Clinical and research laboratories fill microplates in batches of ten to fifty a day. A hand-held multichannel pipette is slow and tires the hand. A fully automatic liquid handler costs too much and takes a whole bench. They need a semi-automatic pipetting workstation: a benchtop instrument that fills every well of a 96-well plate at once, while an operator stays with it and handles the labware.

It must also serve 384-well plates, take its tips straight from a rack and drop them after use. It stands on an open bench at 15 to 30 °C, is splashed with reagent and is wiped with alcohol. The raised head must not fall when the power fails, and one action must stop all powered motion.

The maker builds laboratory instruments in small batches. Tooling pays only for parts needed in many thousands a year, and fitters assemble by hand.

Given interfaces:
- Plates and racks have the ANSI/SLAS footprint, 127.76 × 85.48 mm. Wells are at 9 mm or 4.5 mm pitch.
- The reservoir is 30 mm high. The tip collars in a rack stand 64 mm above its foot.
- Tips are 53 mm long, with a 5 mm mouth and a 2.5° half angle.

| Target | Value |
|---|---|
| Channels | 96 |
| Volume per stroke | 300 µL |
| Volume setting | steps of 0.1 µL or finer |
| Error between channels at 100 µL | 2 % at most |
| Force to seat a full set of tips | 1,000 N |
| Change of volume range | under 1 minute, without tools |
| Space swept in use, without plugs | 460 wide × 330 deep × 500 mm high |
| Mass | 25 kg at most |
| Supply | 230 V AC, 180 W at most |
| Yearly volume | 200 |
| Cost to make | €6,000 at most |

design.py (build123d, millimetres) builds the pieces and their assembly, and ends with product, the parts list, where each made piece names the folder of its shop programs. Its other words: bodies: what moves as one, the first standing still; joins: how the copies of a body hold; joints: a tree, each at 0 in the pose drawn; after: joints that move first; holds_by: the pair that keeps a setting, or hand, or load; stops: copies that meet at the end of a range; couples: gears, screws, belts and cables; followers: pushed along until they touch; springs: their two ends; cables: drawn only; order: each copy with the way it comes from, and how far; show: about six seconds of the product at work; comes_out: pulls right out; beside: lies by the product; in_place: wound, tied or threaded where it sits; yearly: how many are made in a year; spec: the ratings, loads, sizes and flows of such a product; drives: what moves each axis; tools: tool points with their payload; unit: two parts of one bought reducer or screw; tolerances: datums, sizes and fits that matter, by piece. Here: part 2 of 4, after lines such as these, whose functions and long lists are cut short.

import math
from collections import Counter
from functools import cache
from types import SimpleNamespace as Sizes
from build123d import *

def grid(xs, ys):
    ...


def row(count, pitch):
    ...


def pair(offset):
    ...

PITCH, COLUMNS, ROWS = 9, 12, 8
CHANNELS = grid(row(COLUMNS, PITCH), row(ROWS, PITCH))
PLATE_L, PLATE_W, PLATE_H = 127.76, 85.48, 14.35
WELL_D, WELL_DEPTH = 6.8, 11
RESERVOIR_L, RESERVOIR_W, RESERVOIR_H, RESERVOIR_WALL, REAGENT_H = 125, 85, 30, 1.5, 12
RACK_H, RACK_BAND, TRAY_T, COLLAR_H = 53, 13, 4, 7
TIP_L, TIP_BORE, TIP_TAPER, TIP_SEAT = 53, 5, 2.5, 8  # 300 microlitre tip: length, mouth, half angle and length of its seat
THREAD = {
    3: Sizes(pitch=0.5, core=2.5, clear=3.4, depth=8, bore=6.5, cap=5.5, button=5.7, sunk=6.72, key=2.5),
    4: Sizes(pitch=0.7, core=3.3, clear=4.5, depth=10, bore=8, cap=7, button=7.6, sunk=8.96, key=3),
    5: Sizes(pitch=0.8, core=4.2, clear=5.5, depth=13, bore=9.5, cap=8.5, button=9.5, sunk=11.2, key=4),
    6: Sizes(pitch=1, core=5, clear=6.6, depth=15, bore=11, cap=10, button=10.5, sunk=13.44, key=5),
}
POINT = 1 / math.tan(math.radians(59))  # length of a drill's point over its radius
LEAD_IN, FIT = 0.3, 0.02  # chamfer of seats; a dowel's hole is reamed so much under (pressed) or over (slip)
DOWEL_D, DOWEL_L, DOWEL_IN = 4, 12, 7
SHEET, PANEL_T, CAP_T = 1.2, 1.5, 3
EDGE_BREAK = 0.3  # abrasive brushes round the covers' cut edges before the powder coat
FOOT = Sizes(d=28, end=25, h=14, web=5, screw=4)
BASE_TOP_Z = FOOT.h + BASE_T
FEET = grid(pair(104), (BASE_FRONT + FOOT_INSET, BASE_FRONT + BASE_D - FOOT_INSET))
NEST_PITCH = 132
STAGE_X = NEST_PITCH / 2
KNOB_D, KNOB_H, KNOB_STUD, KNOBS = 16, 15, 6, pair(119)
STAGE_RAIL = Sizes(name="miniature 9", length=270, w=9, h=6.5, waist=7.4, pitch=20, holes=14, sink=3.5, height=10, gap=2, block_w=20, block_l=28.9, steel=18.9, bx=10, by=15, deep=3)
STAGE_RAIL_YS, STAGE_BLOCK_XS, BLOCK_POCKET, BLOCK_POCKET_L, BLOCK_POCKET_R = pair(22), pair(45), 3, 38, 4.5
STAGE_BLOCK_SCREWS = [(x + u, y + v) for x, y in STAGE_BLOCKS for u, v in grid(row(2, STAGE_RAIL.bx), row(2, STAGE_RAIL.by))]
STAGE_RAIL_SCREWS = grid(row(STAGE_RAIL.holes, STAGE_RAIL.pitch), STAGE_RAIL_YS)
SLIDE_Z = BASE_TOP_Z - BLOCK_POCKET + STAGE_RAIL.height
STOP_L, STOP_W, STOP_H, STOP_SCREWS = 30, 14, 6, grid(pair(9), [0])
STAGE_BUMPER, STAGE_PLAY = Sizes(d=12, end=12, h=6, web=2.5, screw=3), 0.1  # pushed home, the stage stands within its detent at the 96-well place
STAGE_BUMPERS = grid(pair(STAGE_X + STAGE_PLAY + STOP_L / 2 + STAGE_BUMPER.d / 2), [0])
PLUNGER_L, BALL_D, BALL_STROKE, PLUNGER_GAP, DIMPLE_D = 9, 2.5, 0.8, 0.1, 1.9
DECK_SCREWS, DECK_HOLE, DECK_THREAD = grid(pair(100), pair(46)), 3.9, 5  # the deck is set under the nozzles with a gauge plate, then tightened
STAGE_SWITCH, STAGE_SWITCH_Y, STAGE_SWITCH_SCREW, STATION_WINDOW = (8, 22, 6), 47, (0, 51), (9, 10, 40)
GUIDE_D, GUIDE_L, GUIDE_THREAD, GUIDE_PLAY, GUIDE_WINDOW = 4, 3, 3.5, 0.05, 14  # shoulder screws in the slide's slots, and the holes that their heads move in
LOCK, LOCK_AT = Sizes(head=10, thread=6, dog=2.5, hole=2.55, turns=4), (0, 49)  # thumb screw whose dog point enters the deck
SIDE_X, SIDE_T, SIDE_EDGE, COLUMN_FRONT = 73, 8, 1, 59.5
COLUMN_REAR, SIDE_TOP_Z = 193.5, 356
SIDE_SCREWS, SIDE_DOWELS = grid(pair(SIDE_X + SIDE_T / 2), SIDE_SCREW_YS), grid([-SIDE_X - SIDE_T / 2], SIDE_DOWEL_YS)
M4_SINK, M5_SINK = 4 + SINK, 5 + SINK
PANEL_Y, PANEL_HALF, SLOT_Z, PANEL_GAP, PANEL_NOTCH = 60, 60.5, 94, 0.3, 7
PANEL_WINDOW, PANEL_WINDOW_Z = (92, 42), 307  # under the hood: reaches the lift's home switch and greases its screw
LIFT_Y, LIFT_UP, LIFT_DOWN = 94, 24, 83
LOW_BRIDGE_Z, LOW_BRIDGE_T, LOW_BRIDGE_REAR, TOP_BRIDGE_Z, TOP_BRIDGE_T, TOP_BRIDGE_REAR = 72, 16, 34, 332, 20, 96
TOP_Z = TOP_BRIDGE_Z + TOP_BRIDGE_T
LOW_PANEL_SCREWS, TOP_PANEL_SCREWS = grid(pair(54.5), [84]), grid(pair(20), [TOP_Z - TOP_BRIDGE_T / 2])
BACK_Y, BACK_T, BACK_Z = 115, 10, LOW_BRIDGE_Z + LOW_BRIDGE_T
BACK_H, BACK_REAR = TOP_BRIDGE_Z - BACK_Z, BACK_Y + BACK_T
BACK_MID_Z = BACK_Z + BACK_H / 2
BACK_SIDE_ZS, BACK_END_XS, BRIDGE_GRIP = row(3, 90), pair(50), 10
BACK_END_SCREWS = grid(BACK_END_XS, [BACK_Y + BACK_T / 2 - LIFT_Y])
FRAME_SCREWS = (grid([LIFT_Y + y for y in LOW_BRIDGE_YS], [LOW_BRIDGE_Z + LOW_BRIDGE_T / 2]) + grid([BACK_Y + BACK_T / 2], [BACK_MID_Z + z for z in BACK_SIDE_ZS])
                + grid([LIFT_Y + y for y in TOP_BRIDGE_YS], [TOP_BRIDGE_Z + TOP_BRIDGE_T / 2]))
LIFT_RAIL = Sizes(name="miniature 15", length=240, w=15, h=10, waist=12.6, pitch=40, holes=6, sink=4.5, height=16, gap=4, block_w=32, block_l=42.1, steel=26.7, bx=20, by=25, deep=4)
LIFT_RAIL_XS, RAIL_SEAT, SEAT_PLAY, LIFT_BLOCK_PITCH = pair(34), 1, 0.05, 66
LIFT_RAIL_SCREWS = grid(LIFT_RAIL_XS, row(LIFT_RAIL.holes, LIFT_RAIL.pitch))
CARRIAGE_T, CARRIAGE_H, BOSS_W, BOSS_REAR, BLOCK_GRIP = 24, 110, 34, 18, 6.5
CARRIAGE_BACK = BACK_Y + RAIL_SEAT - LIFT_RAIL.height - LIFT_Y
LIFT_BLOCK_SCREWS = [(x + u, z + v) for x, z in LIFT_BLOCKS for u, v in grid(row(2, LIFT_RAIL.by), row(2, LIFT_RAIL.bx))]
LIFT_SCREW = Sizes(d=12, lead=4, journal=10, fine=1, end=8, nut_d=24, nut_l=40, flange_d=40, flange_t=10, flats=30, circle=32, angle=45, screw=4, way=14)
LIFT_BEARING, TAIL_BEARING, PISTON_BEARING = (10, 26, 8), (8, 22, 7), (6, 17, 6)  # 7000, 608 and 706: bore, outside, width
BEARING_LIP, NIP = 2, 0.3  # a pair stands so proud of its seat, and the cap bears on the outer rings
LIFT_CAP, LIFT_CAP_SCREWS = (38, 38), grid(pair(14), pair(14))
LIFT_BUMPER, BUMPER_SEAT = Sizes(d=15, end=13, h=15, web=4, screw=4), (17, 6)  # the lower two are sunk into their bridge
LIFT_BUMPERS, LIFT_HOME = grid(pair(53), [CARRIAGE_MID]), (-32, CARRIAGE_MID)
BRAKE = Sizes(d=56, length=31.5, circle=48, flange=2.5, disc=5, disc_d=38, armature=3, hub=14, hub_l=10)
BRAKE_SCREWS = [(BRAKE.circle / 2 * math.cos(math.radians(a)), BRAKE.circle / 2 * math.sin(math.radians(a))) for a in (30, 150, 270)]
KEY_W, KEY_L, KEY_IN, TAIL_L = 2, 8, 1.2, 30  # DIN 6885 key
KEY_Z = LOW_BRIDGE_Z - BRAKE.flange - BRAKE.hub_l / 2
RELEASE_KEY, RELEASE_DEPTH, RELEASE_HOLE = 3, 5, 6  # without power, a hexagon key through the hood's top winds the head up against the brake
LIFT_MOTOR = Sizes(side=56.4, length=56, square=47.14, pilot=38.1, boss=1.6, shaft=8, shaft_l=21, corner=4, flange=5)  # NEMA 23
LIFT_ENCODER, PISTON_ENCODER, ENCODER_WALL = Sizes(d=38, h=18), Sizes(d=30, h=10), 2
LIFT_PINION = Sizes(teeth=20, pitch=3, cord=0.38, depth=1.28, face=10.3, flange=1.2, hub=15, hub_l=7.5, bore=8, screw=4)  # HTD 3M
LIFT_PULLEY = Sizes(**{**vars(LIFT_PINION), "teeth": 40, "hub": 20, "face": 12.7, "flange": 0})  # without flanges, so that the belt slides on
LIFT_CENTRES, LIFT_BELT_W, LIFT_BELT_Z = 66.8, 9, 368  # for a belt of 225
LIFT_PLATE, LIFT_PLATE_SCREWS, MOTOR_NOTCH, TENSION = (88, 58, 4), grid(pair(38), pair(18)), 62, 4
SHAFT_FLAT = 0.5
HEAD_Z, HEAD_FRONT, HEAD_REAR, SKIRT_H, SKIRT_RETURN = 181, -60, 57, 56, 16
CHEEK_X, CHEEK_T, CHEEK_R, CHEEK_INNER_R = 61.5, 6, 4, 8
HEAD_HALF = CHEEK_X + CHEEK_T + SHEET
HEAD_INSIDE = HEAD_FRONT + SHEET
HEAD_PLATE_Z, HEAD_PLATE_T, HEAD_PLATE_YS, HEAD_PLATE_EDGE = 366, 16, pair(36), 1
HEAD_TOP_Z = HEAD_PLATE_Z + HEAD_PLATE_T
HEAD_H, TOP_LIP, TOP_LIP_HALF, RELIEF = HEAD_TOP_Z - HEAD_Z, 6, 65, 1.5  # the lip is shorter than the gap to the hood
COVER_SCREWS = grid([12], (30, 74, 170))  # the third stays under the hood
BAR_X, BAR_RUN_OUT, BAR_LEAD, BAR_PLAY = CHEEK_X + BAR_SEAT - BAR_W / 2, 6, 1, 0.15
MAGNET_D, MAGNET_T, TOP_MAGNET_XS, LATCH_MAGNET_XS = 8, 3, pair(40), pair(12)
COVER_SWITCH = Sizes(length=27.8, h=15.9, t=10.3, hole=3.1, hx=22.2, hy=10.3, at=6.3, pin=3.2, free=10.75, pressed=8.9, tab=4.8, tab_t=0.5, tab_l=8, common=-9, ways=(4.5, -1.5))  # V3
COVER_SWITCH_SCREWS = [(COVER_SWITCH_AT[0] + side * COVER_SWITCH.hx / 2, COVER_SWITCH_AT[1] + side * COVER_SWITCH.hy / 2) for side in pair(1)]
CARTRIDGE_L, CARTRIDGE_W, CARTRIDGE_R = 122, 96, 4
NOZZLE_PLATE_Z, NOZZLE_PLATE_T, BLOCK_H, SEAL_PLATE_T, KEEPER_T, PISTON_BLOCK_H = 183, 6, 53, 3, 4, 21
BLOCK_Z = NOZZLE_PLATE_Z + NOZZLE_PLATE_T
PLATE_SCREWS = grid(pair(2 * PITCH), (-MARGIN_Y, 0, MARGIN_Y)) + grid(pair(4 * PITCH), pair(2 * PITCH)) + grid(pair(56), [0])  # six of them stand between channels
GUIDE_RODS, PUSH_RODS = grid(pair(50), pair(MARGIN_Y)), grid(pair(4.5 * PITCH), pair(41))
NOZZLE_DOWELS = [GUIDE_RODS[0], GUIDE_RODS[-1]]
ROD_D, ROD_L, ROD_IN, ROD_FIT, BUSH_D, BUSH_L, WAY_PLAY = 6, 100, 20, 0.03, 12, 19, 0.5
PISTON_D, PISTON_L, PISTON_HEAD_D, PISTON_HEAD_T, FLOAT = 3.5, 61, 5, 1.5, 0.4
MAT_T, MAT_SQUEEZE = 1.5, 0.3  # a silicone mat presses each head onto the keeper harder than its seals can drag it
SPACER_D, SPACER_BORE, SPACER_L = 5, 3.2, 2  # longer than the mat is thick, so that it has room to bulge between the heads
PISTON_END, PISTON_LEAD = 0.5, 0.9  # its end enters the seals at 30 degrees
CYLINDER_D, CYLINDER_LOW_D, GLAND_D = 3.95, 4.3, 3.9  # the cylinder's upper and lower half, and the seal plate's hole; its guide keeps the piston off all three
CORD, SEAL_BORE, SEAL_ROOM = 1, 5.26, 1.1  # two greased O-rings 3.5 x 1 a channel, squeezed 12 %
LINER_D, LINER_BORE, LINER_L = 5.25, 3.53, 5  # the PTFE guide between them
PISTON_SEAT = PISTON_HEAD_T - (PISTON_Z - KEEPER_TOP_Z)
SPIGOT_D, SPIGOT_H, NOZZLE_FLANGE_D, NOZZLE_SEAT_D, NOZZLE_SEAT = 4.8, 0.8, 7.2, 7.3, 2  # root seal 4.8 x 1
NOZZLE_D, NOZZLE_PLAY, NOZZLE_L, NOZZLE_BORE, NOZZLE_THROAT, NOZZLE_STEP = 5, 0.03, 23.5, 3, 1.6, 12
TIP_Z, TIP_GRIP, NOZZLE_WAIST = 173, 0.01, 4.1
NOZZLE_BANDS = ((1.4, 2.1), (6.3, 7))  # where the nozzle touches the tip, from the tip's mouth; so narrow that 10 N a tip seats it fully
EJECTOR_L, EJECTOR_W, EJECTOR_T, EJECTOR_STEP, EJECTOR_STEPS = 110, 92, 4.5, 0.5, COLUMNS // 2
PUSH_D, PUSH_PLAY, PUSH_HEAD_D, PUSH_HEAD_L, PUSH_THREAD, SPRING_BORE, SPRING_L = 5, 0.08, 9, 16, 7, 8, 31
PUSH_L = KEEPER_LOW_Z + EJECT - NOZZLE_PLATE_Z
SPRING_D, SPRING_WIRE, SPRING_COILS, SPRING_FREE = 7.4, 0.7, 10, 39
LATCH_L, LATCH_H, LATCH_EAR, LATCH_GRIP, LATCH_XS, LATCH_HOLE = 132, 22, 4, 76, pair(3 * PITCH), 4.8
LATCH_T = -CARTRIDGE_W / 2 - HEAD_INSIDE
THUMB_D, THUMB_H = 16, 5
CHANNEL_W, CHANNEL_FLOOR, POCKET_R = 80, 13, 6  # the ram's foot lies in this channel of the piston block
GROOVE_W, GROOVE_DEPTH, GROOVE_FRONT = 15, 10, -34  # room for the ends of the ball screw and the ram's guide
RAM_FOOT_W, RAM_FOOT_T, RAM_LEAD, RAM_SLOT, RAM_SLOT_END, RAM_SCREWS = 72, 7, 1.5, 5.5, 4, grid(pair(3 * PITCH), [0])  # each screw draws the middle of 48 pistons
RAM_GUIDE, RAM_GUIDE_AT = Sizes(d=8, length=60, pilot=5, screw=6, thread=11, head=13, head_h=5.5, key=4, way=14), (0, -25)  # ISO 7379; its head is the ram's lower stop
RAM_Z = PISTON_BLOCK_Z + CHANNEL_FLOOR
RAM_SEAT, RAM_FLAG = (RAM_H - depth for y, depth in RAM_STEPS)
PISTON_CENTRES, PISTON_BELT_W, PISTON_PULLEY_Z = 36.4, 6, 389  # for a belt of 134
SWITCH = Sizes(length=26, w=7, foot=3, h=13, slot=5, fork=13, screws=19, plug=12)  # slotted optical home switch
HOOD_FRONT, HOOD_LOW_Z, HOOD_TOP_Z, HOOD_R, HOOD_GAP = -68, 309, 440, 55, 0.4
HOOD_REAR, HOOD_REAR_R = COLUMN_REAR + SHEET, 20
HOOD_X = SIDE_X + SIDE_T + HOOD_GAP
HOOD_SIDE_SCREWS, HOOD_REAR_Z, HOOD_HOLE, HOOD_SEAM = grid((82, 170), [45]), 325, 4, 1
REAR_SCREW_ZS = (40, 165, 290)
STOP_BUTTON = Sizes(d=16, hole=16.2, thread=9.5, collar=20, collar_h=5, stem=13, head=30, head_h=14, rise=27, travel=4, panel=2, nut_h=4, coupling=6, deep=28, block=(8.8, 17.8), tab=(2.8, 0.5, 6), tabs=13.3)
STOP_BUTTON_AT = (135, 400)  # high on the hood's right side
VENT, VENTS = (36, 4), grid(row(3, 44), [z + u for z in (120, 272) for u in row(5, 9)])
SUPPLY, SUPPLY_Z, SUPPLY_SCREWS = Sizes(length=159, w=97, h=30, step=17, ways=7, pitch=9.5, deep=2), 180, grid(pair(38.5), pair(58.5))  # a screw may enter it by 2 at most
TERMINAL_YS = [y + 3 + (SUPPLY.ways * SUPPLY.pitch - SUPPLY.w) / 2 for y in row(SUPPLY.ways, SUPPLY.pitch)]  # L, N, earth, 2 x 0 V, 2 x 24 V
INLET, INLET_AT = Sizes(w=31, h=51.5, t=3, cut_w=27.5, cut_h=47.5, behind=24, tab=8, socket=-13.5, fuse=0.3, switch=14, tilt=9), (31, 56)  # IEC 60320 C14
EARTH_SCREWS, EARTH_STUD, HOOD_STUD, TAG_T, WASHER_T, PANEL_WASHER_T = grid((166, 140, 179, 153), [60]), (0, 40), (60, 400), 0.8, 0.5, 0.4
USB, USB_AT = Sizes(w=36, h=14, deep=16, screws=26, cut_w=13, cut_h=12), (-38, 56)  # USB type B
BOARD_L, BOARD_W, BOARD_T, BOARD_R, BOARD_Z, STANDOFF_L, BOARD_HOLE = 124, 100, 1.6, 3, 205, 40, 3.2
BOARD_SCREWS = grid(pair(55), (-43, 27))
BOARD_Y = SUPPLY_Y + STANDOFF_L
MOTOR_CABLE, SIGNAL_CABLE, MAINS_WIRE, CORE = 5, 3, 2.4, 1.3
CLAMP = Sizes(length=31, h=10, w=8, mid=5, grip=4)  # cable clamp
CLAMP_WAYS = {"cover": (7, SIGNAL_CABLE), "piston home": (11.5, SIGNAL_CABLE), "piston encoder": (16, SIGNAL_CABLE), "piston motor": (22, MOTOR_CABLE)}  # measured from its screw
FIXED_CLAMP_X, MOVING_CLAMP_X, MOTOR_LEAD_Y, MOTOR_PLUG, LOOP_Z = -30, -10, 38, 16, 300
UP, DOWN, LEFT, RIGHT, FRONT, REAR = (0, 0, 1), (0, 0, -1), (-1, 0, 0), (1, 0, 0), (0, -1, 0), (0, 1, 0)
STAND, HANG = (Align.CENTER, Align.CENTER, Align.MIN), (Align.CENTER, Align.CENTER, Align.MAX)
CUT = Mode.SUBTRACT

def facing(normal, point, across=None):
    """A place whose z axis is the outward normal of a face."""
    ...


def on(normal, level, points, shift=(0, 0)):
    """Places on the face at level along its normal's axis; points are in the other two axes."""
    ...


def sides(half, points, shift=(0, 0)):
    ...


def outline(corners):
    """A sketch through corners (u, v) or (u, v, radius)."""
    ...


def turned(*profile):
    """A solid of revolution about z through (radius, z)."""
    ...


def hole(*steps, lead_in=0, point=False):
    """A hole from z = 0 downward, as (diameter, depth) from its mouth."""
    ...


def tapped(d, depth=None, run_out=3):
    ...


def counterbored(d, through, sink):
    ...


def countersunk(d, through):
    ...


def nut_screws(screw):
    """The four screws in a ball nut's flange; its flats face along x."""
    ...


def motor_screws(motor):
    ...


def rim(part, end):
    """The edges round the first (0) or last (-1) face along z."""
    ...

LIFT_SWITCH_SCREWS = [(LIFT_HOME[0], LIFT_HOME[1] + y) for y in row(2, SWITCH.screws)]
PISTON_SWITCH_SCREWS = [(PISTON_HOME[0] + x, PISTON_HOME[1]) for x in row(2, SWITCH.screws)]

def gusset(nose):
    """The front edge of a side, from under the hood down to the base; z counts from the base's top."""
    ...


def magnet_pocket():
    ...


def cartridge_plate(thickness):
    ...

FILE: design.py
def make_nozzle_plate():
    with BuildPart() as plate:
        add(cartridge_plate(NOZZLE_PLATE_T))
        with Locations(*on(UP, NOZZLE_PLATE_T, CHANNELS)):
            add(hole((NOZZLE_SEAT_D, NOZZLE_SEAT), (NOZZLE_D, NOZZLE_PLATE_T)), mode=CUT)
        with Locations(*on(DOWN, 0, PLATE_SCREWS)):
            add(countersunk(3, NOZZLE_PLATE_T), mode=CUT)
        with Locations(*on(UP, NOZZLE_PLATE_T, NOZZLE_DOWELS)):
            add(hole((DOWEL_D + FIT, NOZZLE_PLATE_T), lead_in=LEAD_IN), mode=CUT)
        with Locations(*PUSH_RODS):
            Hole((PUSH_D + WAY_PLAY) / 2)
    return plate.part


def make_seal_plate():
    with BuildPart() as plate:
        add(cartridge_plate(SEAL_PLATE_T))
        with Locations(*CHANNELS):
            Hole(GLAND_D / 2)
        with Locations(*on(UP, SEAL_PLATE_T, PLATE_SCREWS)):
            add(countersunk(3, SEAL_PLATE_T), mode=CUT)
        with Locations(*GUIDE_RODS):
            Hole((ROD_D + FLOAT / 2) / 2)
        with Locations(*PUSH_RODS):
            Hole((PUSH_HEAD_D + WAY_PLAY) / 2)
    return plate.part


def make_keeper():
    with BuildPart() as keeper:
        add(cartridge_plate(KEEPER_T))
        with Locations(*on(UP, KEEPER_T, CHANNELS)):  # each piston floats sideways and finds its own seals
            add(hole((PISTON_HEAD_D + FLOAT, PISTON_SEAT), (PISTON_D + FLOAT, KEEPER_T)), mode=CUT)
        with Locations(*on(DOWN, 0, PLATE_SCREWS)):
            add(countersunk(3, KEEPER_T), mode=CUT)
        with Locations(*GUIDE_RODS):
            Hole((ROD_D + 2 * WAY_PLAY) / 2)
    return keeper.part


def make_piston_mat():
    with BuildPart() as mat:
        add(cartridge_plate(MAT_T))
        with Locations(*PLATE_SCREWS):
            Hole(SPACER_D / 2)
        with Locations(*GUIDE_RODS):
            Hole((ROD_D + 2 * WAY_PLAY) / 2)
    return mat.part


def make_piston_block():
    with BuildPart() as block:
        add(cartridge_plate(PISTON_BLOCK_H))
        with Locations((0, 0, CHANNEL_FLOOR)):
            Box(CHANNEL_W, CARTRIDGE_W, PISTON_BLOCK_H, align=STAND, mode=CUT)
        with BuildSketch(Plane.XY.offset(CHANNEL_FLOOR)):
            with Locations((0, GROOVE_FRONT)):  # open to the rear
                RectangleRounded(GROOVE_W, CARTRIDGE_W, POCKET_R, align=(Align.CENTER, Align.MIN))
        extrude(amount=-GROOVE_DEPTH, mode=CUT)
        with Locations(*on(DOWN, 0, GUIDE_RODS)):
            add(hole((BUSH_D, BUSH_L), (ROD_D + 2, PISTON_BLOCK_H), lead_in=LEAD_IN), mode=CUT)
        with Locations(*on(DOWN, 0, PLATE_SCREWS)):
            add(tapped(3), mode=CUT)
        with Locations(*RAM_SCREWS):
            Hole(4 / 2)
    return block.part


def make_ejector_plate():
    with BuildPart() as plate:
        with BuildSketch():
            RectangleRounded(EJECTOR_L, EJECTOR_W, CARTRIDGE_R)
        extrude(amount=-EJECTOR_T)
        for step in range(1, EJECTOR_STEPS):  # it strips two columns at a time, the middle ones first
            Box((COLUMNS - 2 * step) * PITCH, EJECTOR_W, EJECTOR_T + step * EJECTOR_STEP, align=HANG)
        with Locations(*CHANNELS):
            Hole((NOZZLE_D + FLOAT) / 2)
        with Locations(*on(DOWN, -EJECTOR_T - EJECTOR_STEP, PUSH_RODS)):
            add(countersunk(3, EJECTOR_T + EJECTOR_STEP), mode=CUT)
    return plate.part


def make_latch_plate():
    with BuildPart() as plate:
        Box(LATCH_L, LATCH_H, LATCH_EAR, align=STAND)
        fillet(plate.edges().filter_by(Axis.Z), 4)
        Box(LATCH_GRIP, LATCH_H, LATCH_T, align=STAND)
        with Locations(*on(UP, LATCH_T, grid(LATCH_XS, [0]))):
            add(counterbored(4, LATCH_T, LATCH_T - LATCH_EAR), mode=CUT)
        with Locations(*grid(pair(BAR_X), [0])):
            Hole(LATCH_HOLE / 2)
        with Locations(*on(UP, LATCH_T, grid(LATCH_MAGNET_XS, [0]))):
            add(magnet_pocket(), mode=CUT)
    return plate.part


def tip_seat(depth):
    """The radius inside a tip, so far under its mouth."""
    return TIP_BORE / 2 - depth * math.tan(math.radians(TIP_TAPER))


def nozzle_outside():
    """(radius, z) from the end that enters the tip up to the flange."""
    mouth, shank, waist, ramp = TIP_Z - BLOCK_Z, (NOZZLE_D - NOZZLE_PLAY) / 2, NOZZLE_WAIST / 2, 0.9
    profile = [(waist - 0.25, -NOZZLE_L)]
    for upper, lower in reversed(NOZZLE_BANDS):
        profile += [(waist, mouth - lower - ramp)] * (len(profile) > 1) + [(tip_seat(d) + TIP_GRIP, mouth - d) for d in (lower, upper)] + [(waist, mouth - upper + ramp)]
    return profile + [(waist, mouth + 1.5), (shank, mouth + 1.5), (shank, -NOZZLE_SEAT), (NOZZLE_FLANGE_D / 2, -NOZZLE_SEAT)]


def make_nozzle():
    step = -NOZZLE_STEP - POINT * (NOZZLE_BORE - NOZZLE_THROAT) / 2
    with BuildPart() as nozzle:
        with BuildSketch(Plane.XZ):
            Polygon(*nozzle_outside(), (NOZZLE_FLANGE_D / 2, -SPIGOT_H), (SPIGOT_D / 2, -SPIGOT_H), (SPIGOT_D / 2, 0), (NOZZLE_BORE / 2, 0), (NOZZLE_BORE / 2, -NOZZLE_STEP),
                    (NOZZLE_THROAT / 2, step), (NOZZLE_THROAT / 2, -NOZZLE_L), align=None)
        revolve(axis=Axis.Z)
    return nozzle.part


def make_piston():
    r, head = PISTON_D / 2, PISTON_HEAD_D / 2
    with BuildPart() as piston:
        with BuildSketch(Plane.XZ):
            Polygon((0, -PISTON_L), (r - PISTON_END, -PISTON_L), (r, PISTON_LEAD - PISTON_L), (r, -PISTON_HEAD_T), (head, -PISTON_HEAD_T), (head, 0), (0, 0), align=None)
        revolve(axis=Axis.Z)
    return piston.part


def make_piston_guide():
    with BuildPart() as guide:
        Cylinder(LINER_D / 2, LINER_L, align=STAND)
        Hole(LINER_BORE / 2)
    return guide.part


def make_push_rod():
    with BuildPart() as rod:
        Cylinder((PUSH_D - PUSH_PLAY) / 2, PUSH_L, align=STAND)
        with Locations((0, 0, PUSH_L)):
            Cylinder((PUSH_HEAD_D - FLOAT / 2) / 2, PUSH_HEAD_L, align=HANG)
        chamfer(rim(rod, 0) + rim(rod, -1), LEAD_IN)
        with Locations(facing(DOWN, (0, 0, 0))):
            add(tapped(3, PUSH_THREAD), mode=CUT)
    return rod.part


def make_ejector_spring():
    with BuildPart() as spring:
        Cylinder(SPRING_D / 2, SPRING_L, align=STAND)
        Hole(SPRING_D / 2 - SPRING_WIRE)
    return spring.part


# ================================================================ Covers
def cut_edges(sheet, thickness):
    """Where both skins of a flat or bent sheet end, round holes aside."""
    skins = [face for face in sheet.faces() if 2 * face.area > thickness * sum(edge.length for edge in face.edges())]
    shared = Counter(edge for face in skins for edge in face.edges() if not edge.is_closed)
    return [edge for edge, count in shared.items() if count == 1]


def hood_profile(inset):
    """The hood's two top corners seen from the side, the rear one first; z counts from the base's top."""
    top = HOOD_TOP_Z - BASE_TOP_Z - inset
    return [(HOOD_REAR - inset, top, HOOD_REAR_R - inset), (HOOD_FRONT + inset, top, HOOD_R - inset)]


def make_hood_wrap():
    low = HOOD_LOW_Z - BASE_TOP_Z
    with BuildPart() as wrap:
        with BuildSketch(Plane.YZ):
            add(outline([(HOOD_REAR, low), *hood_profile(0), (HOOD_FRONT, low)]))
            add(outline([(HOOD_REAR - SHEET, low), *hood_profile(SHEET), (HOOD_FRONT + SHEET, low)]), mode=CUT)
        extrude(amount=HOOD_X + SHEET, both=True)
        with Locations(*on(REAR, HOOD_REAR, grid(pair(SIDE_X + SIDE_T / 2), [HOOD_REAR_Z - BASE_TOP_Z]))):
            Hole(HOOD_HOLE / 2, SHEET)
        with Locations(*on(REAR, HOOD_REAR, [HOOD_STUD], (0, -BASE_TOP_Z))):
            Hole(THREAD[4].clear / 2, SHEET)
        with Locations((0, LIFT_Y, HOOD_TOP_Z - BASE_TOP_Z)):
            Hole(RELEASE_HOLE / 2, SHEET)
        fillet(cut_edges(wrap, SHEET), EDGE_BREAK)
    return wrap.part


def make_hood_side():
    with BuildPart() as side:
        with BuildSketch(Plane.YZ):
            add(outline([(COLUMN_FRONT, PANEL_GAP), (HOOD_REAR - SHEET, PANEL_GAP), *hood_profile(SHEET), *gusset(HOOD_FRONT + SHEET)]))
            with Locations(*[(y, z - BASE_TOP_Z) for y, z in HOOD_SIDE_SCREWS]):
                Circle(HOOD_HOLE / 2, mode=CUT)
        extrude(amount=SHEET)
        fillet(cut_edges(side, SHEET), EDGE_BREAK)
    return side.part


def make_right_hood_side():
    with BuildPart() as side:
        add(make_hood_side())
        with Locations(*on(RIGHT, SHEET, [STOP_BUTTON_AT], (0, -BASE_TOP_Z))):
            Hole(STOP_BUTTON.hole / 2)
    return side.part


def make_column_panel():
    wide, slot, top = SIDE_X - PANEL_GAP, SLOT_Z - BASE_TOP_Z, TOP_Z - BASE_TOP_Z
    half = [(PANEL_NOTCH / 2, PANEL_NOTCH, 2), (PANEL_NOTCH / 2, PANEL_GAP), (wide, PANEL_GAP), (wide, slot), (PANEL_HALF, slot, 1), (PANEL_HALF, top, 2)]
    with BuildPart() as panel:
        with BuildSketch(Plane.XZ):
            add(outline(half + [(-x, *rest) for x, *rest in reversed(half)]))
            with Locations((0, PANEL_WINDOW_Z - BASE_TOP_Z)):
                RectangleRounded(*PANEL_WINDOW, POCKET_R, mode=CUT)
            with Locations(*[(x, z - BASE_TOP_Z) for x, z in (*LOW_PANEL_SCREWS, *TOP_PANEL_SCREWS, (FIXED_CLAMP_X, TOP_PANEL_SCREWS[0][1]))]):
                Circle(THREAD[3].clear / 2, mode=CUT)
        extrude(amount=-PANEL_T)
        fillet(cut_edges(panel, PANEL_T), EDGE_BREAK)
    return panel.part


def make_rear_cover():
    def lowered(points):
        return [(x, z - BASE_TOP_Z) for x, z in points]

    with BuildPart() as cover:
        with BuildSketch(Plane.XZ):
            with Locations((0, PANEL_GAP)):
                RectangleRounded(2 * (HOOD_X + SHEET), HOOD_LOW_Z - BASE_TOP_Z - PANEL_GAP - HOOD_SEAM, 1, align=(Align.CENTER, Align.MIN))
            with Locations(*lowered(VENTS)):
                SlotOverall(*VENT, mode=CUT)
            with Locations(*lowered([INLET_AT])):
                RectangleRounded(INLET.cut_w, INLET.cut_h, 1, mode=CUT)
            with Locations(*lowered([USB_AT])):
                RectangleRounded(USB.cut_w, USB.cut_h, 1, mode=CUT)
            with Locations(*lowered(grid(pair(SIDE_X + SIDE_T / 2), REAR_SCREW_ZS) + [(USB_AT[0] + x, USB_AT[1]) for x in row(2, USB.screws)])):
                Circle(THREAD[3].clear / 2, mode=CUT)
            with Locations(*lowered([EARTH_STUD])):
                Circle(THREAD[4].clear / 2, mode=CUT)
        extrude(amount=-PANEL_T)
        fillet(cut_edges(cover, PANEL_T), EDGE_BREAK)
    return cover.part


def make_head_side_cover():
    front, cut_back = HEAD_INSIDE, -CARTRIDGE_W / 2  # cut back beside the thumb screws
    with BuildPart() as cover:
        with BuildSketch(Plane.YZ):
            add(outline([(cut_back, 0), (HEAD_REAR, 0, 1), (HEAD_REAR, HEAD_H, CHEEK_R), (front, HEAD_H), (front, SKIRT_H), (cut_back, SKIRT_H, 1)]))
            with Locations(*COVER_SCREWS):
                Circle(THREAD[3].clear / 2, mode=CUT)
        extrude(amount=SHEET)
        fillet(cut_edges(cover, SHEET), EDGE_BREAK)
    return cover.part


SKIRT_HALF = HEAD_HALF + WAY_PLAY + SHEET


def make_head_front_cover():
    bend = 2 * SHEET  # outer radius
    with BuildPart() as cover:
        with BuildSketch():  # the skirt's returns lie over the side covers
            add(outline([(-SKIRT_HALF, 0, bend), (SKIRT_HALF, 0, bend), (SKIRT_HALF, SKIRT_RETURN), (-SKIRT_HALF, SKIRT_RETURN)]))
            add(outline([(SHEET - SKIRT_HALF, SHEET, SHEET), (SKIRT_HALF - SHEET, SHEET, SHEET), (SKIRT_HALF - SHEET, SKIRT_RETURN), (SHEET - SKIRT_HALF, SKIRT_RETURN)]), mode=CUT)
        extrude(amount=SKIRT_H)
        with Locations((0, 0, SKIRT_H)):
            Box(2 * (SKIRT_HALF - bend), SHEET, RELIEF, align=(Align.CENTER, Align.MIN, Align.MIN))
        with Locations((0, 0, SKIRT_H + RELIEF)):
            Box(2 * HEAD_HALF, SHEET, HEAD_H - SHEET - SKIRT_H - 2 * RELIEF, align=(Align.CENTER, Align.MIN, Align.MIN))
        with BuildSketch(Plane.YZ):  # the lip hangs on the head plate
            low, top = HEAD_H - SHEET - RELIEF, HEAD_H + SHEET
            add(outline([(0, low), (SHEET, low), (SHEET, HEAD_H, SHEET), (TOP_LIP, HEAD_H), (TOP_LIP, top), (0, top, bend)]))
        extrude(amount=TOP_LIP_HALF, both=True)
        fillet([edge for edge in cut_edges(cover, SHEET) if edge.length > RELIEF + EDGE_BREAK], EDGE_BREAK)  # but for the ends of the bend reliefs
    return cover.part


def make_board():
    with BuildPart() as board:
        with BuildSketch():
            RectangleRounded(BOARD_L, BOARD_W, BOARD_R)
            with Locations(*BOARD_SCREWS):
                Circle(BOARD_HOLE / 2, mode=CUT)
        extrude(amount=BOARD_T)
    return board.part


# ================================================================ Bought parts
def with_socket(body, top, key, depth):
    with BuildPart() as screw:
        add(body)
        with BuildSketch(Plane.XY.offset(top)):
            RegularPolygon(key / 2, 6, major_radius=False)
        extrude(amount=-depth, mode=CUT)
    return screw.part


def shank(d, length):
    return [(0, -length), (0.38 * d, -length), (d / 2, 0.12 * d - length)]


@cache
def make_screw(name):
    """ISO4762 cap, ISO7380 button, ISO10642 countersunk and ISO4026 set screws, named like "ISO4762 M3x8"."""
    kind, size = name.split(" M")
    d, length = map(int, size.split("x"))
    t = THREAD[d]
    head, top, key = {
        "ISO4762": ([(d / 2, 0), (t.cap / 2, 0), (t.cap / 2, 0.9 * d), (0.45 * t.cap, d)], d, t.key),
        "ISO7380": ([(d / 2, 0), (t.button / 2, 0), (t.button / 2, 0.08 * d), (0.44 * t.button, 0.26 * d), (0.33 * t.button, 0.45 * d), (0.22 * t.button, 0.55 * d)], 0.55 * d, t.key - 0.5),
        "ISO10642": ([(d / 2, (d - t.sunk) / 2), (t.sunk / 2, 0)], 0, t.key - 0.5),
        "ISO4026": ([(d / 2, 0)], 0, d / 2),
    }[kind]
    return with_socket(turned(*shank(d, length), *head, (0, top)), top, key, 0.4 * d)


def make_thumb_screw(length, head=THUMB_D):
    with BuildPart() as screw:
        add(turned(*shank(4, length), (2, 0), (head / 2, 0), (head / 2, THUMB_H - 0.5), (head / 2 - 0.5, THUMB_H), (0, THUMB_H)))
        with PolarLocations(head / 2 + 0.5, head):
            Cylinder(1, THUMB_H, align=STAND, mode=CUT)
    return screw.part


def make_index_lock():
    with BuildPart() as screw:
        add(make_thumb_screw(LOCK.thread, LOCK.head))
        Cylinder(LOCK.dog / 2, LOCK.thread + LOCK.dog, align=HANG)
        chamfer(rim(screw, 0), LEAD_IN)
    return screw.part


def shoulder_screw(d, length, screw, thread, head, head_h, key):
    r = d / 2 - 0.01
    return with_socket(turned(*shank(screw, length + thread), (screw / 2, -length), (r, -length), (r, 0), (head / 2, 0), (head / 2, head_h), (0, head_h)), head_h, key, 0.6 * head_h)


def make_shoulder_screw():
    return shoulder_screw(GUIDE_D, GUIDE_L, 3, GUIDE_THREAD, 7, 3, 2)


def make_ram_guide():
    return shoulder_screw(RAM_GUIDE.d, RAM_GUIDE.length, RAM_GUIDE.screw, RAM_GUIDE.thread, RAM_GUIDE.head, RAM_GUIDE.head_h, RAM_GUIDE.key)


def make_pin(d, length):
    return turned((0, 0), (0.4 * d, 0), (d / 2, d / 10), (d / 2, length - d / 10), (0.4 * d, length), (0, length))


def make_ring(bore, outside, length):
    return turned((bore / 2, 0), (outside / 2, 0), (outside / 2, length), (bore / 2, length))


def make_o_ring(bore):
    with BuildPart() as ring:
        Torus((bore + CORD) / 2, CORD / 2)
    return ring.part


def make_nut(d, flats, height):
    with BuildPart() as nut:
        with BuildSketch():
            RegularPolygon(flats / 2, 6, major_radius=False)
            Circle(d / 2, mode=CUT)
        extrude(amount=height)
        add(turned((0, 0), (flats / 2, 0), (0.6 * flats, height / 4), (0.6 * flats, 0.75 * height), (flats / 2, height), (0, height)), mode=Mode.INTERSECT)
    return nut.part


def make_standoff():
    with BuildPart() as standoff:
        with BuildSketch():
            RegularPolygon(5.5 / 2, 6, major_radius=False)
        extrude(amount=STANDOFF_L)
        Cylinder(1.5, 6, align=HANG)
        with Locations((0, 0, STANDOFF_L)):
            Hole(1.5, 8)
    return standoff.part


def make_rubber(size):
    """A foot or bumper with a moulded-in washer; it stands out along +z."""
    r, well = THREAD[size.screw].clear / 2, THREAD[size.screw].bore / 2
    return turned((r, 0), (size.d / 2, 0), (size.end / 2, size.h - 1), (size.end / 2 - 1, size.h), (well, size.h), (well, size.web), (r, size.web))


def make_knob():
    r = KNOB_D / 2
    with BuildPart() as knob:
        with Locations((0, 0, KNOB_H - r)):
            Sphere(r)
        split(bisect_by=Plane.XY)
        Cylinder(2, KNOB_STUD, align=HANG)
    return knob.part


def make_plunger():
    with BuildPart() as body:
        Cylinder(2, PLUNGER_L, align=HANG)
        Hole(BALL_D / 2 + 0.02, BALL_D + 0.1)
        with Locations((0, 0, -PLUNGER_L)):
            Box(0.6, 4, 1.4, mode=CUT)
    return body.part


def make_plunger_ball():
    with BuildPart() as ball:
        with Locations((0, 0, BALL_STROKE - BALL_D / 2)):
            Sphere(BALL_D / 2)
    return ball.part


def rail_section(rail, length, play):
    w, waist, h = rail.w / 2 + play, rail.waist / 2 + play, rail.h
    half = [(w, -play), (w, 0.45 * h), (waist, 0.58 * h), (waist, 0.68 * h), (w, 0.8 * h), (w, h + play)]
    with BuildPart() as bar:
        with BuildSketch(Plane.YZ):
            Polygon(*half, *[(-y, z) for y, z in reversed(half)], align=None)
        extrude(amount=length / 2, both=True)
    return bar.part


def make_rail(rail):
    with BuildPart() as bar:
        add(rail_section(rail, rail.length, 0))
        with Locations(*on(UP, rail.h, grid(row(rail.holes, rail.pitch), [0]))):
            CounterBoreHole(3.5 / 2, 6 / 2, rail.sink)
    return bar.part


def make_rail_block(rail):
    with BuildPart() as block:
        with Locations((0, 0, rail.gap)):
            Box(rail.steel, rail.block_w, rail.height - rail.gap, align=STAND)
            Box(rail.block_l, 0.97 * rail.block_w, 0.95 * (rail.height - rail.gap), align=STAND)  # end caps with wipers
        add(rail_section(rail, rail.block_l, 0.05), mode=CUT)
        with Locations(*on(UP, rail.height, grid(row(2, rail.bx), row(2, rail.by)))):
            Hole(1.5, rail.deep)
    return block.part


def make_inner_ring(bearing):
    bore, outside, width = bearing
    return make_ring(bore, bore + 0.32 * (outside - bore), width)


def make_outer_ring(bearing):
    bore, outside, width = bearing
    seal, race = (bore + 0.36 * (outside - bore)) / 2, (bore + 0.7 * (outside - bore)) / 2
    return turned((seal, 0.3), (race, 0.3), (race, 0), (outside / 2, 0), (outside / 2, width), (race, width), (race, width - 0.3), (seal, width - 0.3))


def belt_middle(pulley):
    return pulley.hub_l + pulley.flange + pulley.face / 2


def pulley_length(pulley):
    return pulley.hub_l + 2 * pulley.flange + pulley.face


def tooth_radius(pulley):
    return pulley.teeth * pulley.pitch / (2 * math.pi) - pulley.cord


LIFT_SHOULDER_Z, PISTON_SHOULDER_Z = TOP_Z + NIP - 2 * LIFT_BEARING[2], HEAD_TOP_Z + NIP - 2 * PISTON_BEARING[2]
LIFT_PULLEY_Z, LIFT_PINION_Z = LIFT_BELT_Z + belt_middle(LIFT_PULLEY), LIFT_BELT_Z - belt_middle(LIFT_PINION)  # their hubs' ends
LIFT_JOURNAL, PISTON_JOURNAL = LIFT_PULLEY_Z - pulley_length(LIFT_PULLEY) - LIFT_SHOULDER_Z, PISTON_PULLEY_Z - PISTON_SHOULDER_Z
LIFT_THREAD_L = round(LIFT_SHOULDER_Z - BACK_Z)


def ball_screw(screw, thread, journal, end):
    """It hangs from its shoulder at z = 0; above are the bearing journal with its lock nut thread, and the pulley's seat with a flat."""
    with BuildPart() as shaft:
        Cylinder(screw.d / 2, thread, align=HANG)
        Cylinder(screw.journal / 2, journal, align=STAND)
        Cylinder(screw.end / 2, journal + end, align=STAND)
        chamfer(rim(shaft, -1), LEAD_IN)
        with Locations((screw.end / 2, 0, journal)):
            Box(2 * SHAFT_FLAT, screw.end, end, align=STAND, mode=CUT)
    return shaft.part


def key_shape(height):
    with BuildPart() as key:
        with BuildSketch(Plane.YZ):
            SlotOverall(KEY_L, KEY_W, 90)
        extrude(amount=height)
    return key.part


def make_lift_screw():
    with BuildPart() as shaft:
        add(ball_screw(LIFT_SCREW, LIFT_THREAD_L, LIFT_JOURNAL, pulley_length(LIFT_PULLEY)))
        Cylinder(TAIL_BEARING[0] / 2, LIFT_THREAD_L + TAIL_L, align=HANG)
        chamfer(rim(shaft, 0), LEAD_IN)
        with Locations((TAIL_BEARING[0] / 2 - KEY_IN, 0, KEY_Z - LIFT_SHOULDER_Z)):
            add(key_shape(KEY_W), mode=CUT)
    return with_socket(shaft.part, LIFT_JOURNAL + pulley_length(LIFT_PULLEY), RELEASE_KEY, RELEASE_DEPTH)


def make_ball_nut(screw):
    with BuildPart() as nut:
        with BuildSketch():
            Circle(screw.flange_d / 2)
            Rectangle(screw.flats, screw.flange_d, mode=Mode.INTERSECT)
        extrude(amount=screw.flange_t)
        Cylinder(screw.nut_d / 2 - 0.01, screw.nut_l - screw.flange_t, align=HANG)
        Hole(screw.d / 2)
        with Locations(*nut_screws(screw)):
            Hole(THREAD[screw.screw].clear / 2)
    return nut.part


def make_pulley(pulley):
    r = tooth_radius(pulley)
    with BuildPart() as wheel:
        Cylinder(pulley.hub / 2, pulley.hub_l, align=STAND)
        if pulley.flange:
            with Locations((0, 0, pulley.hub_l), (0, 0, pulley_length(pulley) - pulley.flange)):
                Cylinder(r + 1.9, pulley.flange, align=STAND)
        with BuildSketch(Plane.XY.offset(pulley.hub_l + pulley.flange)):
            Circle(r)
            with PolarLocations(r, pulley.teeth):
                SlotOverall(2 * pulley.depth, 0.6 * pulley.pitch, mode=CUT)
        extrude(amount=pulley.face)
        Hole(pulley.bore / 2)
        with Locations(facing(RIGHT, (pulley.hub / 2, 0, pulley.hub_l / 2))):
            Hole(pulley.screw / 2, pulley.hub / 2)
    return wheel.part

def make_belt(first, second, centres, width):
    """Round its two pulleys, the second at +x."""
    with BuildPart() as belt:
        with BuildSketch():
            for extra, mode in ((0.4 * first.pitch, Mode.ADD), (0, CUT)):
                a, b = tooth_radius(first) + extra, tooth_radius(second) + extra
                lean = math.asin((a - b) / centres)
                u, v = math.sin(lean), math.cos(lean)
                with BuildLine():
                    ThreePointArc((a * u, a * v), (-a, 0), (a * u, -a * v))
                    Line((a * u, -a * v), (centres + b * u, -b * v))
                    ThreePointArc((centres + b * u, -b * v), (centres + b, 0), (centres + b * u, b * v))
                    Line((centres + b * u, b * v), (a * u, a * v))
                make_face(mode=mode)
        extrude(amount=width / 2, both=True)
    return belt.part


def make_motor(motor):
    with BuildPart() as case:
        Box(motor.side, motor.side, motor.length, align=HANG)
        chamfer(case.edges().filter_by(Axis.Z), motor.corner)
        Cylinder(motor.pilot / 2, motor.boss, align=STAND)
        Hole(motor.shaft / 2 + 0.05)
        with Locations(*motor_screws(motor)):
            Hole(*((5.1 / 2,) if motor.flange else (1.5, 4.5)))
        if motor.flange:  # room for the screws behind the flange
            with Locations(*[(1.1 * x, 1.1 * y, -motor.flange) for x, y in motor_screws(motor)]):
                Box(14.4, 14.4, motor.length, align=HANG, mode=CUT)
    return case.part


def make_rotor(motor, rear):
    with BuildPart() as shaft:
        Cylinder(motor.shaft / 2, motor.shaft_l, align=STAND)
        Cylinder(motor.shaft / 2, motor.length + rear, align=HANG)
        with Locations((motor.shaft / 2, 0, motor.boss + 1)):
            Box(2 * SHAFT_FLAT, motor.shaft, motor.shaft_l, align=STAND, mode=CUT)
    return shaft.part


def make_encoder(encoder):
    r, floor = encoder.d / 2, ENCODER_WALL - encoder.h
    return turned((0, -encoder.h), (r - 1, -encoder.h), (r, 1 - encoder.h), (r, 0), (r - ENCODER_WALL, 0), (r - ENCODER_WALL, floor), (0, floor))


def make_encoder_disc(encoder, motor):
    return make_ring(motor.shaft, encoder.d - 3 * ENCODER_WALL, 1)


def make_brake():
    """Friction flange, spacer sleeves, armature and coil; it stands out along +z."""
    with BuildPart() as brake:
        Cylinder(BRAKE.d / 2, BRAKE.length, align=STAND)
        with Locations((0, 0, BRAKE.flange)):
            Cylinder(BRAKE.d / 2, BRAKE.disc + 0.1, align=STAND, mode=CUT)
        with Locations((0, 0, BRAKE.flange + BRAKE.disc + BRAKE.armature)):
            add(make_ring(BRAKE.d - 6, BRAKE.d, 0.3), mode=CUT)
        with Locations(*[(x, -y) for x, y in BRAKE_SCREWS]):
            Cylinder(5.5 / 2, BRAKE.length, align=STAND)
            Hole(3.2 / 2)
        Hole(BRAKE.hub / 2 + 1)
    return brake.part


def make_brake_rotor():
    with BuildPart() as rotor:
        Cylinder(BRAKE.disc_d / 2, BRAKE.disc, align=STAND)
        Cylinder(BRAKE.hub / 2, BRAKE.hub_l, align=STAND)
        Hole(TAIL_BEARING[0] / 2)
        Box(TAIL_BEARING[0] / 2 + 1, KEY_W, BRAKE.hub_l, align=(Align.MIN, Align.CENTER, Align.MIN), mode=CUT)
    return rotor.part


def make_home_switch():
    with BuildPart() as switch:
        Box(SWITCH.length, SWITCH.w, SWITCH.foot, align=STAND)
        Box(SWITCH.fork, SWITCH.w, SWITCH.h, align=STAND)
        with Locations((0, 0, SWITCH.foot + 1)):
            Box(SWITCH.slot, SWITCH.w, SWITCH.h, align=STAND, mode=CUT)
        with GridLocations(SWITCH.screws, 0, 2, 1):
            Hole(3.2 / 2)
    return switch.part


def make_stage_switch():
    with BuildPart() as switch:
        Box(*STAGE_SWITCH, align=STAND)
        with Locations((0, STAGE_SWITCH_SCREW[1] - STAGE_SWITCH_Y, STAGE_SWITCH[2])):
            add(countersunk(3, STAGE_SWITCH[2]), mode=CUT)
    return switch.part


def make_cover_switch():
    """One side lies on z = 0, its pin points along y."""
    s = COVER_SWITCH
    with BuildPart() as switch:
        with BuildSketch():
            RectangleRounded(s.length, s.h, 1)
            with Locations(*[(side * s.hx / 2, -side * s.hy / 2) for side in pair(1)]):
                Circle(s.hole / 2, mode=CUT)
        extrude(amount=s.t)
        with Locations(facing(REAR, (s.at, s.h / 2, s.t / 2))):
            Hole(s.pin / 2 + 0.1, 6)
        with Locations((s.common, -(s.h + s.tab_l) / 2, s.t / 2)):
            Box(s.tab_t, s.tab_l, s.tab)
        with Locations(*[((s.length + s.tab_l) / 2, y, s.t / 2) for y in s.ways]):
            Box(s.tab_l, s.tab_t, s.tab)
        with Locations(facing(RIGHT, (s.common, 3 - s.h / 2 - s.tab_l, s.t / 2)), facing(REAR, (s.length / 2 + s.tab_l - 3, sum(s.ways) / 2, s.t / 2))):
            Cylinder(0.8, 9, mode=CUT)
        with Locations((0, 0, s.t)):
            Box(14, 8, 0.5, mode=CUT)
    return switch.part


def make_cover_switch_pin():
    """Free, as it stands in the switch."""
    s = COVER_SWITCH
    with BuildPart() as pin:
        with Locations(facing(REAR, (s.at, s.free, s.t / 2))):
            Cylinder(s.pin / 2, 6, align=HANG)
        fillet(pin.edges().group_by(Axis.Y)[-1], 1)
    return pin.part


def make_stop_button():
    """Its collar stands on the panel at z = 0."""
    s = STOP_BUTTON
    with BuildPart() as body:
        Cylinder(s.collar / 2, s.collar_h, align=STAND)
        fillet(rim(body, -1), 1.2)
        Cylinder(s.d / 2, s.thread, align=HANG)
        with Locations((0, 0, s.collar_h)):
            Hole(s.stem / 2 + 0.15, s.travel + 1)
    return body.part


def make_stop_head():
    s = STOP_BUTTON
    with BuildPart() as head:
        with Locations((0, 0, s.rise)):
            Cylinder(s.head / 2, s.head_h, align=HANG)
        fillet(rim(head, -1), s.head_h / 2)
        fillet(rim(head, 0), 1.5)
        with Locations((0, 0, s.rise)):
            Cylinder(s.stem / 2, s.rise - s.collar_h + 0.8, align=HANG)
    return head.part


def make_stop_nut():
    """As it is sold on the button, for a panel of the usual thickness."""
    s = STOP_BUTTON
    with BuildPart() as nut:
        with BuildSketch(Plane.XY.offset(-s.panel)):
            Circle(s.collar / 2)
            with PolarLocations(s.collar / 2, 12):
                Circle(1, mode=CUT)
            Circle(s.d / 2, mode=CUT)
        extrude(amount=-s.nut_h)
    return nut.part


def make_stop_contacts():
    s = STOP_BUTTON
    with BuildPart() as contacts:
        with BuildSketch(Plane.XY.offset(-s.thread)):
            RectangleRounded(s.collar, s.collar, 2)
        extrude(amount=-s.coupling)
        with Locations((0, 0, -s.thread)):
            with GridLocations(s.block[0], 0, 2, 1):
                Box(s.block[0] - 0.3, s.block[1], s.deep - s.thread, align=HANG)
        with Locations((0, 0, -s.deep)):
            with GridLocations(s.block[0], s.tabs, 2, 2):
                Box(*s.tab, align=HANG)
    return contacts.part


def make_supply():
    """Its base lies on z = 0, its terminals at +x."""
    edge, side = SUPPLY.length / 2 - SUPPLY.step, TERMINAL_YS[3]
    with BuildPart() as supply:
        with Locations((-SUPPLY.step / 2, 0)):
            Box(SUPPLY.length - SUPPLY.step, SUPPLY.w, SUPPLY.h, align=STAND)
        Box(SUPPLY.length, SUPPLY.w, 1.5, align=STAND)
        with Locations((edge + SUPPLY.step / 2 - 1, side)):
            Box(SUPPLY.step - 2, SUPPLY.ways * SUPPLY.pitch + 1.5, SUPPLY.h - 13, align=STAND)
            with GridLocations(0, SUPPLY.pitch, 1, SUPPLY.ways + 1):
                Box(SUPPLY.step - 2, 1.5, SUPPLY.h - 5, align=STAND)
        with Locations(*on(UP, SUPPLY.h - 13, grid([edge + SUPPLY.step / 2], TERMINAL_YS))):  # terminal screws
            Cylinder(0.35 * SUPPLY.pitch, 2.5, align=STAND)
        with Locations(*on(UP, SUPPLY.h - 10.5, grid([edge + SUPPLY.step / 2], TERMINAL_YS))):
            Box(0.6 * SUPPLY.pitch, 1, 1.6, mode=CUT)
        with Locations(facing(RIGHT, (edge, SUPPLY.w / 2 - 5, SUPPLY.h / 2))):  # trims the output voltage
            Cylinder(2.5, 4, align=STAND)
        with Locations((-SUPPLY.step / 2, 0, SUPPLY.h)):
            with GridLocations(8, 8, 16, 10):
                Cylinder(2.5, 2, mode=CUT)
        with Locations(*on(DOWN, 0, [(z, x) for x, z in SUPPLY_SCREWS])):
            add(hole((3, SUPPLY.deep)), mode=CUT)
    return supply.part


def make_terminal_cover():
    wide = SUPPLY.ways * SUPPLY.pitch + 1.5
    with BuildPart() as cover:
        with Locations((SUPPLY.length / 2, TERMINAL_YS[3], SUPPLY.h - 0.5)):
            Box(SUPPLY.step - 0.3, wide, 1.2, align=(Align.MAX, Align.CENTER, Align.MAX))
            Box(1.2, wide, 7, align=(Align.MAX, Align.CENTER, Align.MAX))
    return cover.part


def make_inlet():
    """Socket, fuse drawer and switch; the back of its flange lies on z = 0."""
    pins = [(-7, INLET.socket - 2), (7, INLET.socket - 2), (0, INLET.socket + 2)]
    with BuildPart() as inlet:
        with BuildSketch():
            RectangleRounded(INLET.w, INLET.h, 2)
        extrude(amount=INLET.t)
        with BuildSketch():
            RectangleRounded(INLET.cut_w - 0.4, INLET.cut_h - 0.4, 2.3)
        extrude(amount=-INLET.behind)
        with BuildSketch(Plane.XY.offset(INLET.t)):
            with Locations((0, INLET.socket)):
                Polygon((-12.3, -8.3), (12.3, -8.3), (12.3, 3.3), (7.3, 8.3), (-7.3, 8.3), (-12.3, 3.3), align=None)
        extrude(amount=-16.5, mode=CUT)
        with Locations(*on(UP, -14, pins)):
            Box(2, 4, 15.5, align=STAND)
        with Locations(*on(UP, -INLET.behind, pins + grid(pair(4), [INLET.switch + y for y in pair(3.5)]))):
            Box(0.8, 4.8, 2 * INLET.tab)
        with Locations((0, INLET.switch, INLET.t)):
            Box(19.2, 13, 18, mode=CUT)
        with BuildSketch(Plane.XY.offset(INLET.t)):
            with Locations((0, INLET.fuse)):
                Rectangle(24, 8)
                Rectangle(23, 7, mode=CUT)
            with Locations((0, INLET.fuse - 3)):  # notch to pull the drawer out
                Rectangle(7, 2)
        extrude(amount=-1.5, mode=CUT)
        with BuildSketch(Plane.XZ):  # snaps behind the cover
            Polygon((INLET.cut_w / 2 - 0.5, -PANEL_T - 0.1), (INLET.cut_w / 2 - 0.5, -PANEL_T - 7), (INLET.cut_w / 2 + 1, -PANEL_T - 0.1), align=None)
            mirror(about=Plane.YZ)
        extrude(amount=4, both=True)
    return inlet.part


def make_rocker():
    with BuildPart() as rocker:
        with BuildSketch(Plane.XZ):
            Polygon((-8.8, 3.2), (0, 1.8), (8.8, 3.2), (8.2, -3), (-8.2, -3), align=None)
        extrude(amount=6.3, both=True)
    return rocker.part.moved(Location((0, INLET.switch, INLET.t - 1), (0, -INLET.tilt, 0)))


def make_usb_socket():
    with BuildPart() as socket:
        Box(USB.w, USB.h, 6, align=HANG)
        Box(USB.h + 2, USB.h, USB.deep, align=HANG)
        Box(8.5, 7.8, 9, align=HANG, mode=CUT)
        Box(5.6, 3.2, 9, align=HANG)
        with GridLocations(USB.screws, 0, 2, 1):
            Hole(1.5)
    return socket.part


def make_ring_terminal():
    with BuildPart() as terminal:
        with BuildSketch():
            Circle(4)
            Rectangle(4, 9, align=(Align.CENTER, Align.MIN))
            Circle(4.3 / 2, mode=CUT)
        extrude(amount=TAG_T)
        with Locations(facing(REAR, (0, 6, 2.2))):
            add(make_ring(MAINS_WIRE, 4.2, 6))
    return terminal.part


def make_cable_clamp():
    """Its screw is at the origin, the cables pass along y at +x."""
    with BuildPart() as clamp:
        with Locations((-4, 0)):
            Box(CLAMP.length, CLAMP.w, CLAMP.grip, align=(Align.MIN, Align.CENTER, Align.MIN))
        with Locations((4, 0)):
            Box(CLAMP.length - 8, CLAMP.w, CLAMP.h - 0.5, align=(Align.MIN, Align.CENTER, Align.MIN))
        Hole(THREAD[3].clear / 2)
        for x, d in CLAMP_WAYS.values():
            with Locations(facing(FRONT, (x, 0, CLAMP.mid))):
                Hole(d / 2)
    return clamp.part


TIP_INSIDE = [(2.1, -12), (1.4, -36), (0.25, -TIP_L)]


def make_tip():
    outside = [(0.5, -TIP_L), (1.8, -36), (2.7, -12), (3, -12), (3.2, -1.5), (3.5, -1.5), (3.5, 0)]
    return turned(*outside, (tip_seat(0), 0), (tip_seat(TIP_SEAT), -TIP_SEAT), *TIP_INSIDE)


def make_drawn_reagent():
    with BuildPart() as reagent:
        with Locations(*CHANNELS):
            add(turned((0, TIP_INSIDE[0][1]), *TIP_INSIDE, (0, -TIP_L)))
    return reagent.part


def reservoir_inside():
    with BuildSketch() as inside:
        RectangleRounded(RESERVOIR_L - 2 * RESERVOIR_WALL, RESERVOIR_W - 2 * RESERVOIR_WALL, 4)
    return inside.sketch


def make_reagent():
    with BuildPart() as reagent:
        extrude(reservoir_inside(), amount=REAGENT_H)
    return reagent.part


def make_reservoir():
    with BuildPart() as reservoir:
        with BuildSketch():
            RectangleRounded(PLATE_L, PLATE_W, 3)
        extrude(amount=2.5)
        with BuildSketch():
            RectangleRounded(RESERVOIR_L, RESERVOIR_W, 4)
        extrude(amount=RESERVOIR_H)
        with BuildSketch(Plane.XY.offset(RESERVOIR_WALL)):
            add(reservoir_inside())
        extrude(amount=RESERVOIR_H, mode=CUT)
    return reservoir.part


def make_microplate():
    with BuildPart() as plate:
        with BuildSketch():
            RectangleRounded(PLATE_L, PLATE_W, 3)
        extrude(amount=5)
        with BuildSketch():
            RectangleRounded(PLATE_L - 4, PLATE_W - 4, 2)
        extrude(amount=PLATE_H)
        with Locations(*on(UP, PLATE_H, CHANNELS)):
            Hole(WELL_D / 2, WELL_DEPTH)
    return plate.part


def make_rack():
    with BuildPart() as rack:
        with BuildSketch():
            RectangleRounded(PLATE_L, PLATE_W, 8)
        extrude(amount=RACK_H)
        with BuildSketch(Plane.XY.offset(RACK_BAND)):
            RectangleRounded(PLATE_L, PLATE_W, 8)
            RectangleRounded(PLATE_L - 3, PLATE_W - 3, 6.5, mode=CUT)
        extrude(amount=1.5, mode=CUT)
        with BuildSketch(Plane.XY.offset(2)):
            RectangleRounded(COLUMNS * PITCH + 4, ROWS * PITCH + 4, 3)
        extrude(amount=RACK_H, mode=CUT)
    return rack.part


def make_rack_tray():
    with BuildPart() as tray:
        with BuildSketch():
            RectangleRounded(PLATE_L - 8, PLATE_W - 5, 5)
            with Locations(*CHANNELS):
                Circle(2.7, mode=CUT)
        extrude(amount=TRAY_T)
    return tray.part


def make_racked_tips():
    with BuildPart() as tips:
        with Locations(*CHANNELS):
            add(turned((0.5, COLLAR_H - TIP_L), (2.7, 0), (3.2, 0), (3.5, COLLAR_H), (2.5, COLLAR_H), (2.1, 0), (0.25, COLLAR_H - TIP_L)))
    return tips.part


# ================================================================ Where the screws go: standard, places
AT_LIFT, AT_STAGE, AT_INDEX = (0, LIFT_Y), (STAGE_X, 0), (NEST_PITCH, 0)
AT_LIFT_MOTOR, AT_PISTON_MOTOR = (0, LIFT_Y + LIFT_CENTRES), (PISTON_CENTRES, 0)
CARRIAGE_TOP_Z, RAM_SEAT_Z, RAIL_Y = HEAD_Z + CARRIAGE_H, RAM_Z + RAM_SEAT, BACK_Y + RAIL_SEAT
CLAMP_Z, HEAD_CLAMP_Z, REAR_Y = TOP_PANEL_SCREWS[0][1], HEAD_PLATE_Z + HEAD_PLATE_T / 2, COLUMN_REAR + PANEL_T
EDGE_XS, LOW_BUMPER_Z = pair(SIDE_X + SIDE_T / 2), BACK_Z - BUMPER_SEAT[1]
STUDS = [EARTH_STUD, HOOD_STUD]
SCREWS = {
    "Foot screw": ("ISO4762 M4x10", on(DOWN, FOOT.h - FOOT.web, FEET)),
    "Stop screw": ("ISO10642 M3x12", on(UP, BASE_TOP_Z + STOP_H, [*STOP_SCREWS, STAGE_SWITCH_SCREW])),
    "Earth screw": ("ISO7380 M4x6", on(LEFT, SIDE_X - WASHER_T - TAG_T, EARTH_SCREWS)),
    "Earth stud": ("ISO7380 M4x8", on(REAR, REAR_Y, [EARTH_STUD]) + on(REAR, HOOD_REAR, [HOOD_STUD])),
    "Stage block screw": ("ISO4762 M3x6", on(DOWN, BASE_TOP_Z - BLOCK_POCKET - STAGE_RAIL.sink, STAGE_BLOCK_SCREWS)),
    "Stage rail screw": ("ISO4762 M3x6", on(DOWN, SLIDE_Z - STAGE_RAIL.h + STAGE_RAIL.sink, STAGE_RAIL_SCREWS, AT_STAGE)),
    "Stage bumper screw": ("ISO4762 M3x6", on(DOWN, SLIDE_Z - STAGE_BUMPER.web, STAGE_BUMPERS, AT_STAGE)),
    "Deck screw": ("ISO4762 M3x8", on(DOWN, SLIDE_Z, DECK_SCREWS, AT_STAGE)),
    "Column screw": ("ISO4762 M4x16", on(DOWN, FOOT.h + M4_SINK, SIDE_SCREWS)),
    "Frame screw": ("ISO4762 M5x12", sides(SIDE_X + SIDE_T - M5_SINK, FRAME_SCREWS)),
    "Bridge screw": ("ISO4762 M5x20", on(DOWN, BACK_Z - BRIDGE_GRIP, BACK_END_SCREWS, AT_LIFT) + on(UP, TOP_BRIDGE_Z + BRIDGE_GRIP, BACK_END_SCREWS, AT_LIFT)),
    "Lift rail screw": ("ISO4762 M3x12", on(FRONT, RAIL_Y - LIFT_RAIL.h + LIFT_RAIL.sink, LIFT_RAIL_SCREWS, (0, BACK_MID_Z))),
    "Lift block screw": ("ISO4762 M3x10", on(FRONT, LIFT_Y + CARRIAGE_BACK - BLOCK_GRIP, LIFT_BLOCK_SCREWS, (0, HEAD_Z))),
    "Lift nut screw": ("ISO4762 M4x20", on(UP, CARRIAGE_TOP_Z + LIFT_SCREW.flange_t, nut_screws(LIFT_SCREW), AT_LIFT)),
    "Lift bumper screw": ("ISO4762 M4x10", on(UP, LOW_BUMPER_Z + LIFT_BUMPER.web, LIFT_BUMPERS, AT_LIFT) + on(DOWN, TOP_BRIDGE_Z - LIFT_BUMPER.web, LIFT_BUMPERS, AT_LIFT)),
    "Lift cap screw": ("ISO4762 M3x10", on(UP, TOP_Z + NIP + CAP_T, LIFT_CAP_SCREWS, AT_LIFT)),
    "Lift motor screw": ("ISO4762 M4x10", on(DOWN, TOP_Z - LIFT_MOTOR.flange, motor_screws(LIFT_MOTOR), AT_LIFT_MOTOR)),
    "Lift plate screw": ("ISO4762 M4x12", on(UP, TOP_Z + LIFT_PLATE[2], LIFT_PLATE_SCREWS, AT_LIFT_MOTOR)),
    "Lift set screw": ("ISO4026 M4x4", on(RIGHT, LIFT_PULLEY.bore / 2 - SHAFT_FLAT + 4, [(LIFT_Y, LIFT_PULLEY_Z - LIFT_PULLEY.hub_l / 2), (AT_LIFT_MOTOR[1], LIFT_PINION_Z + LIFT_PINION.hub_l / 2)])),
    "Brake screw": ("ISO4762 M3x40", on(DOWN, LOW_BRIDGE_Z - BRAKE.length, BRAKE_SCREWS, AT_LIFT)),
    "Switch screw": ("ISO4762 M3x8", on(DOWN, TOP_BRIDGE_Z - SWITCH.foot, LIFT_SWITCH_SCREWS, AT_LIFT) + on(DOWN, HEAD_PLATE_Z - SWITCH.foot, PISTON_SWITCH_SCREWS)),
    "Cover switch screw": ("ISO4762 M3x16", on(DOWN, HEAD_PLATE_Z - COVER_SWITCH.t, COVER_SWITCH_SCREWS)),
    "Supply screw": ("ISO7380 M3x4", on(FRONT, BACK_REAR, SUPPLY_SCREWS, (0, SUPPLY_Z))),
    "Board screw": ("ISO7380 M3x6", on(REAR, BOARD_Y + BOARD_T, BOARD_SCREWS, (0, BOARD_Z))),
    "Panel screw": ("ISO7380 M3x6", on(FRONT, PANEL_Y, LOW_PANEL_SCREWS) + on(FRONT, PANEL_Y - PANEL_WASHER_T, TOP_PANEL_SCREWS)),
    "Clamp screw": ("ISO7380 M3x10", [facing(FRONT, (FIXED_CLAMP_X, PANEL_Y - CLAMP.grip, CLAMP_Z)), facing(REAR, (MOVING_CLAMP_X, CARTRIDGE_W / 2 + CLAMP.grip, HEAD_CLAMP_Z))]),
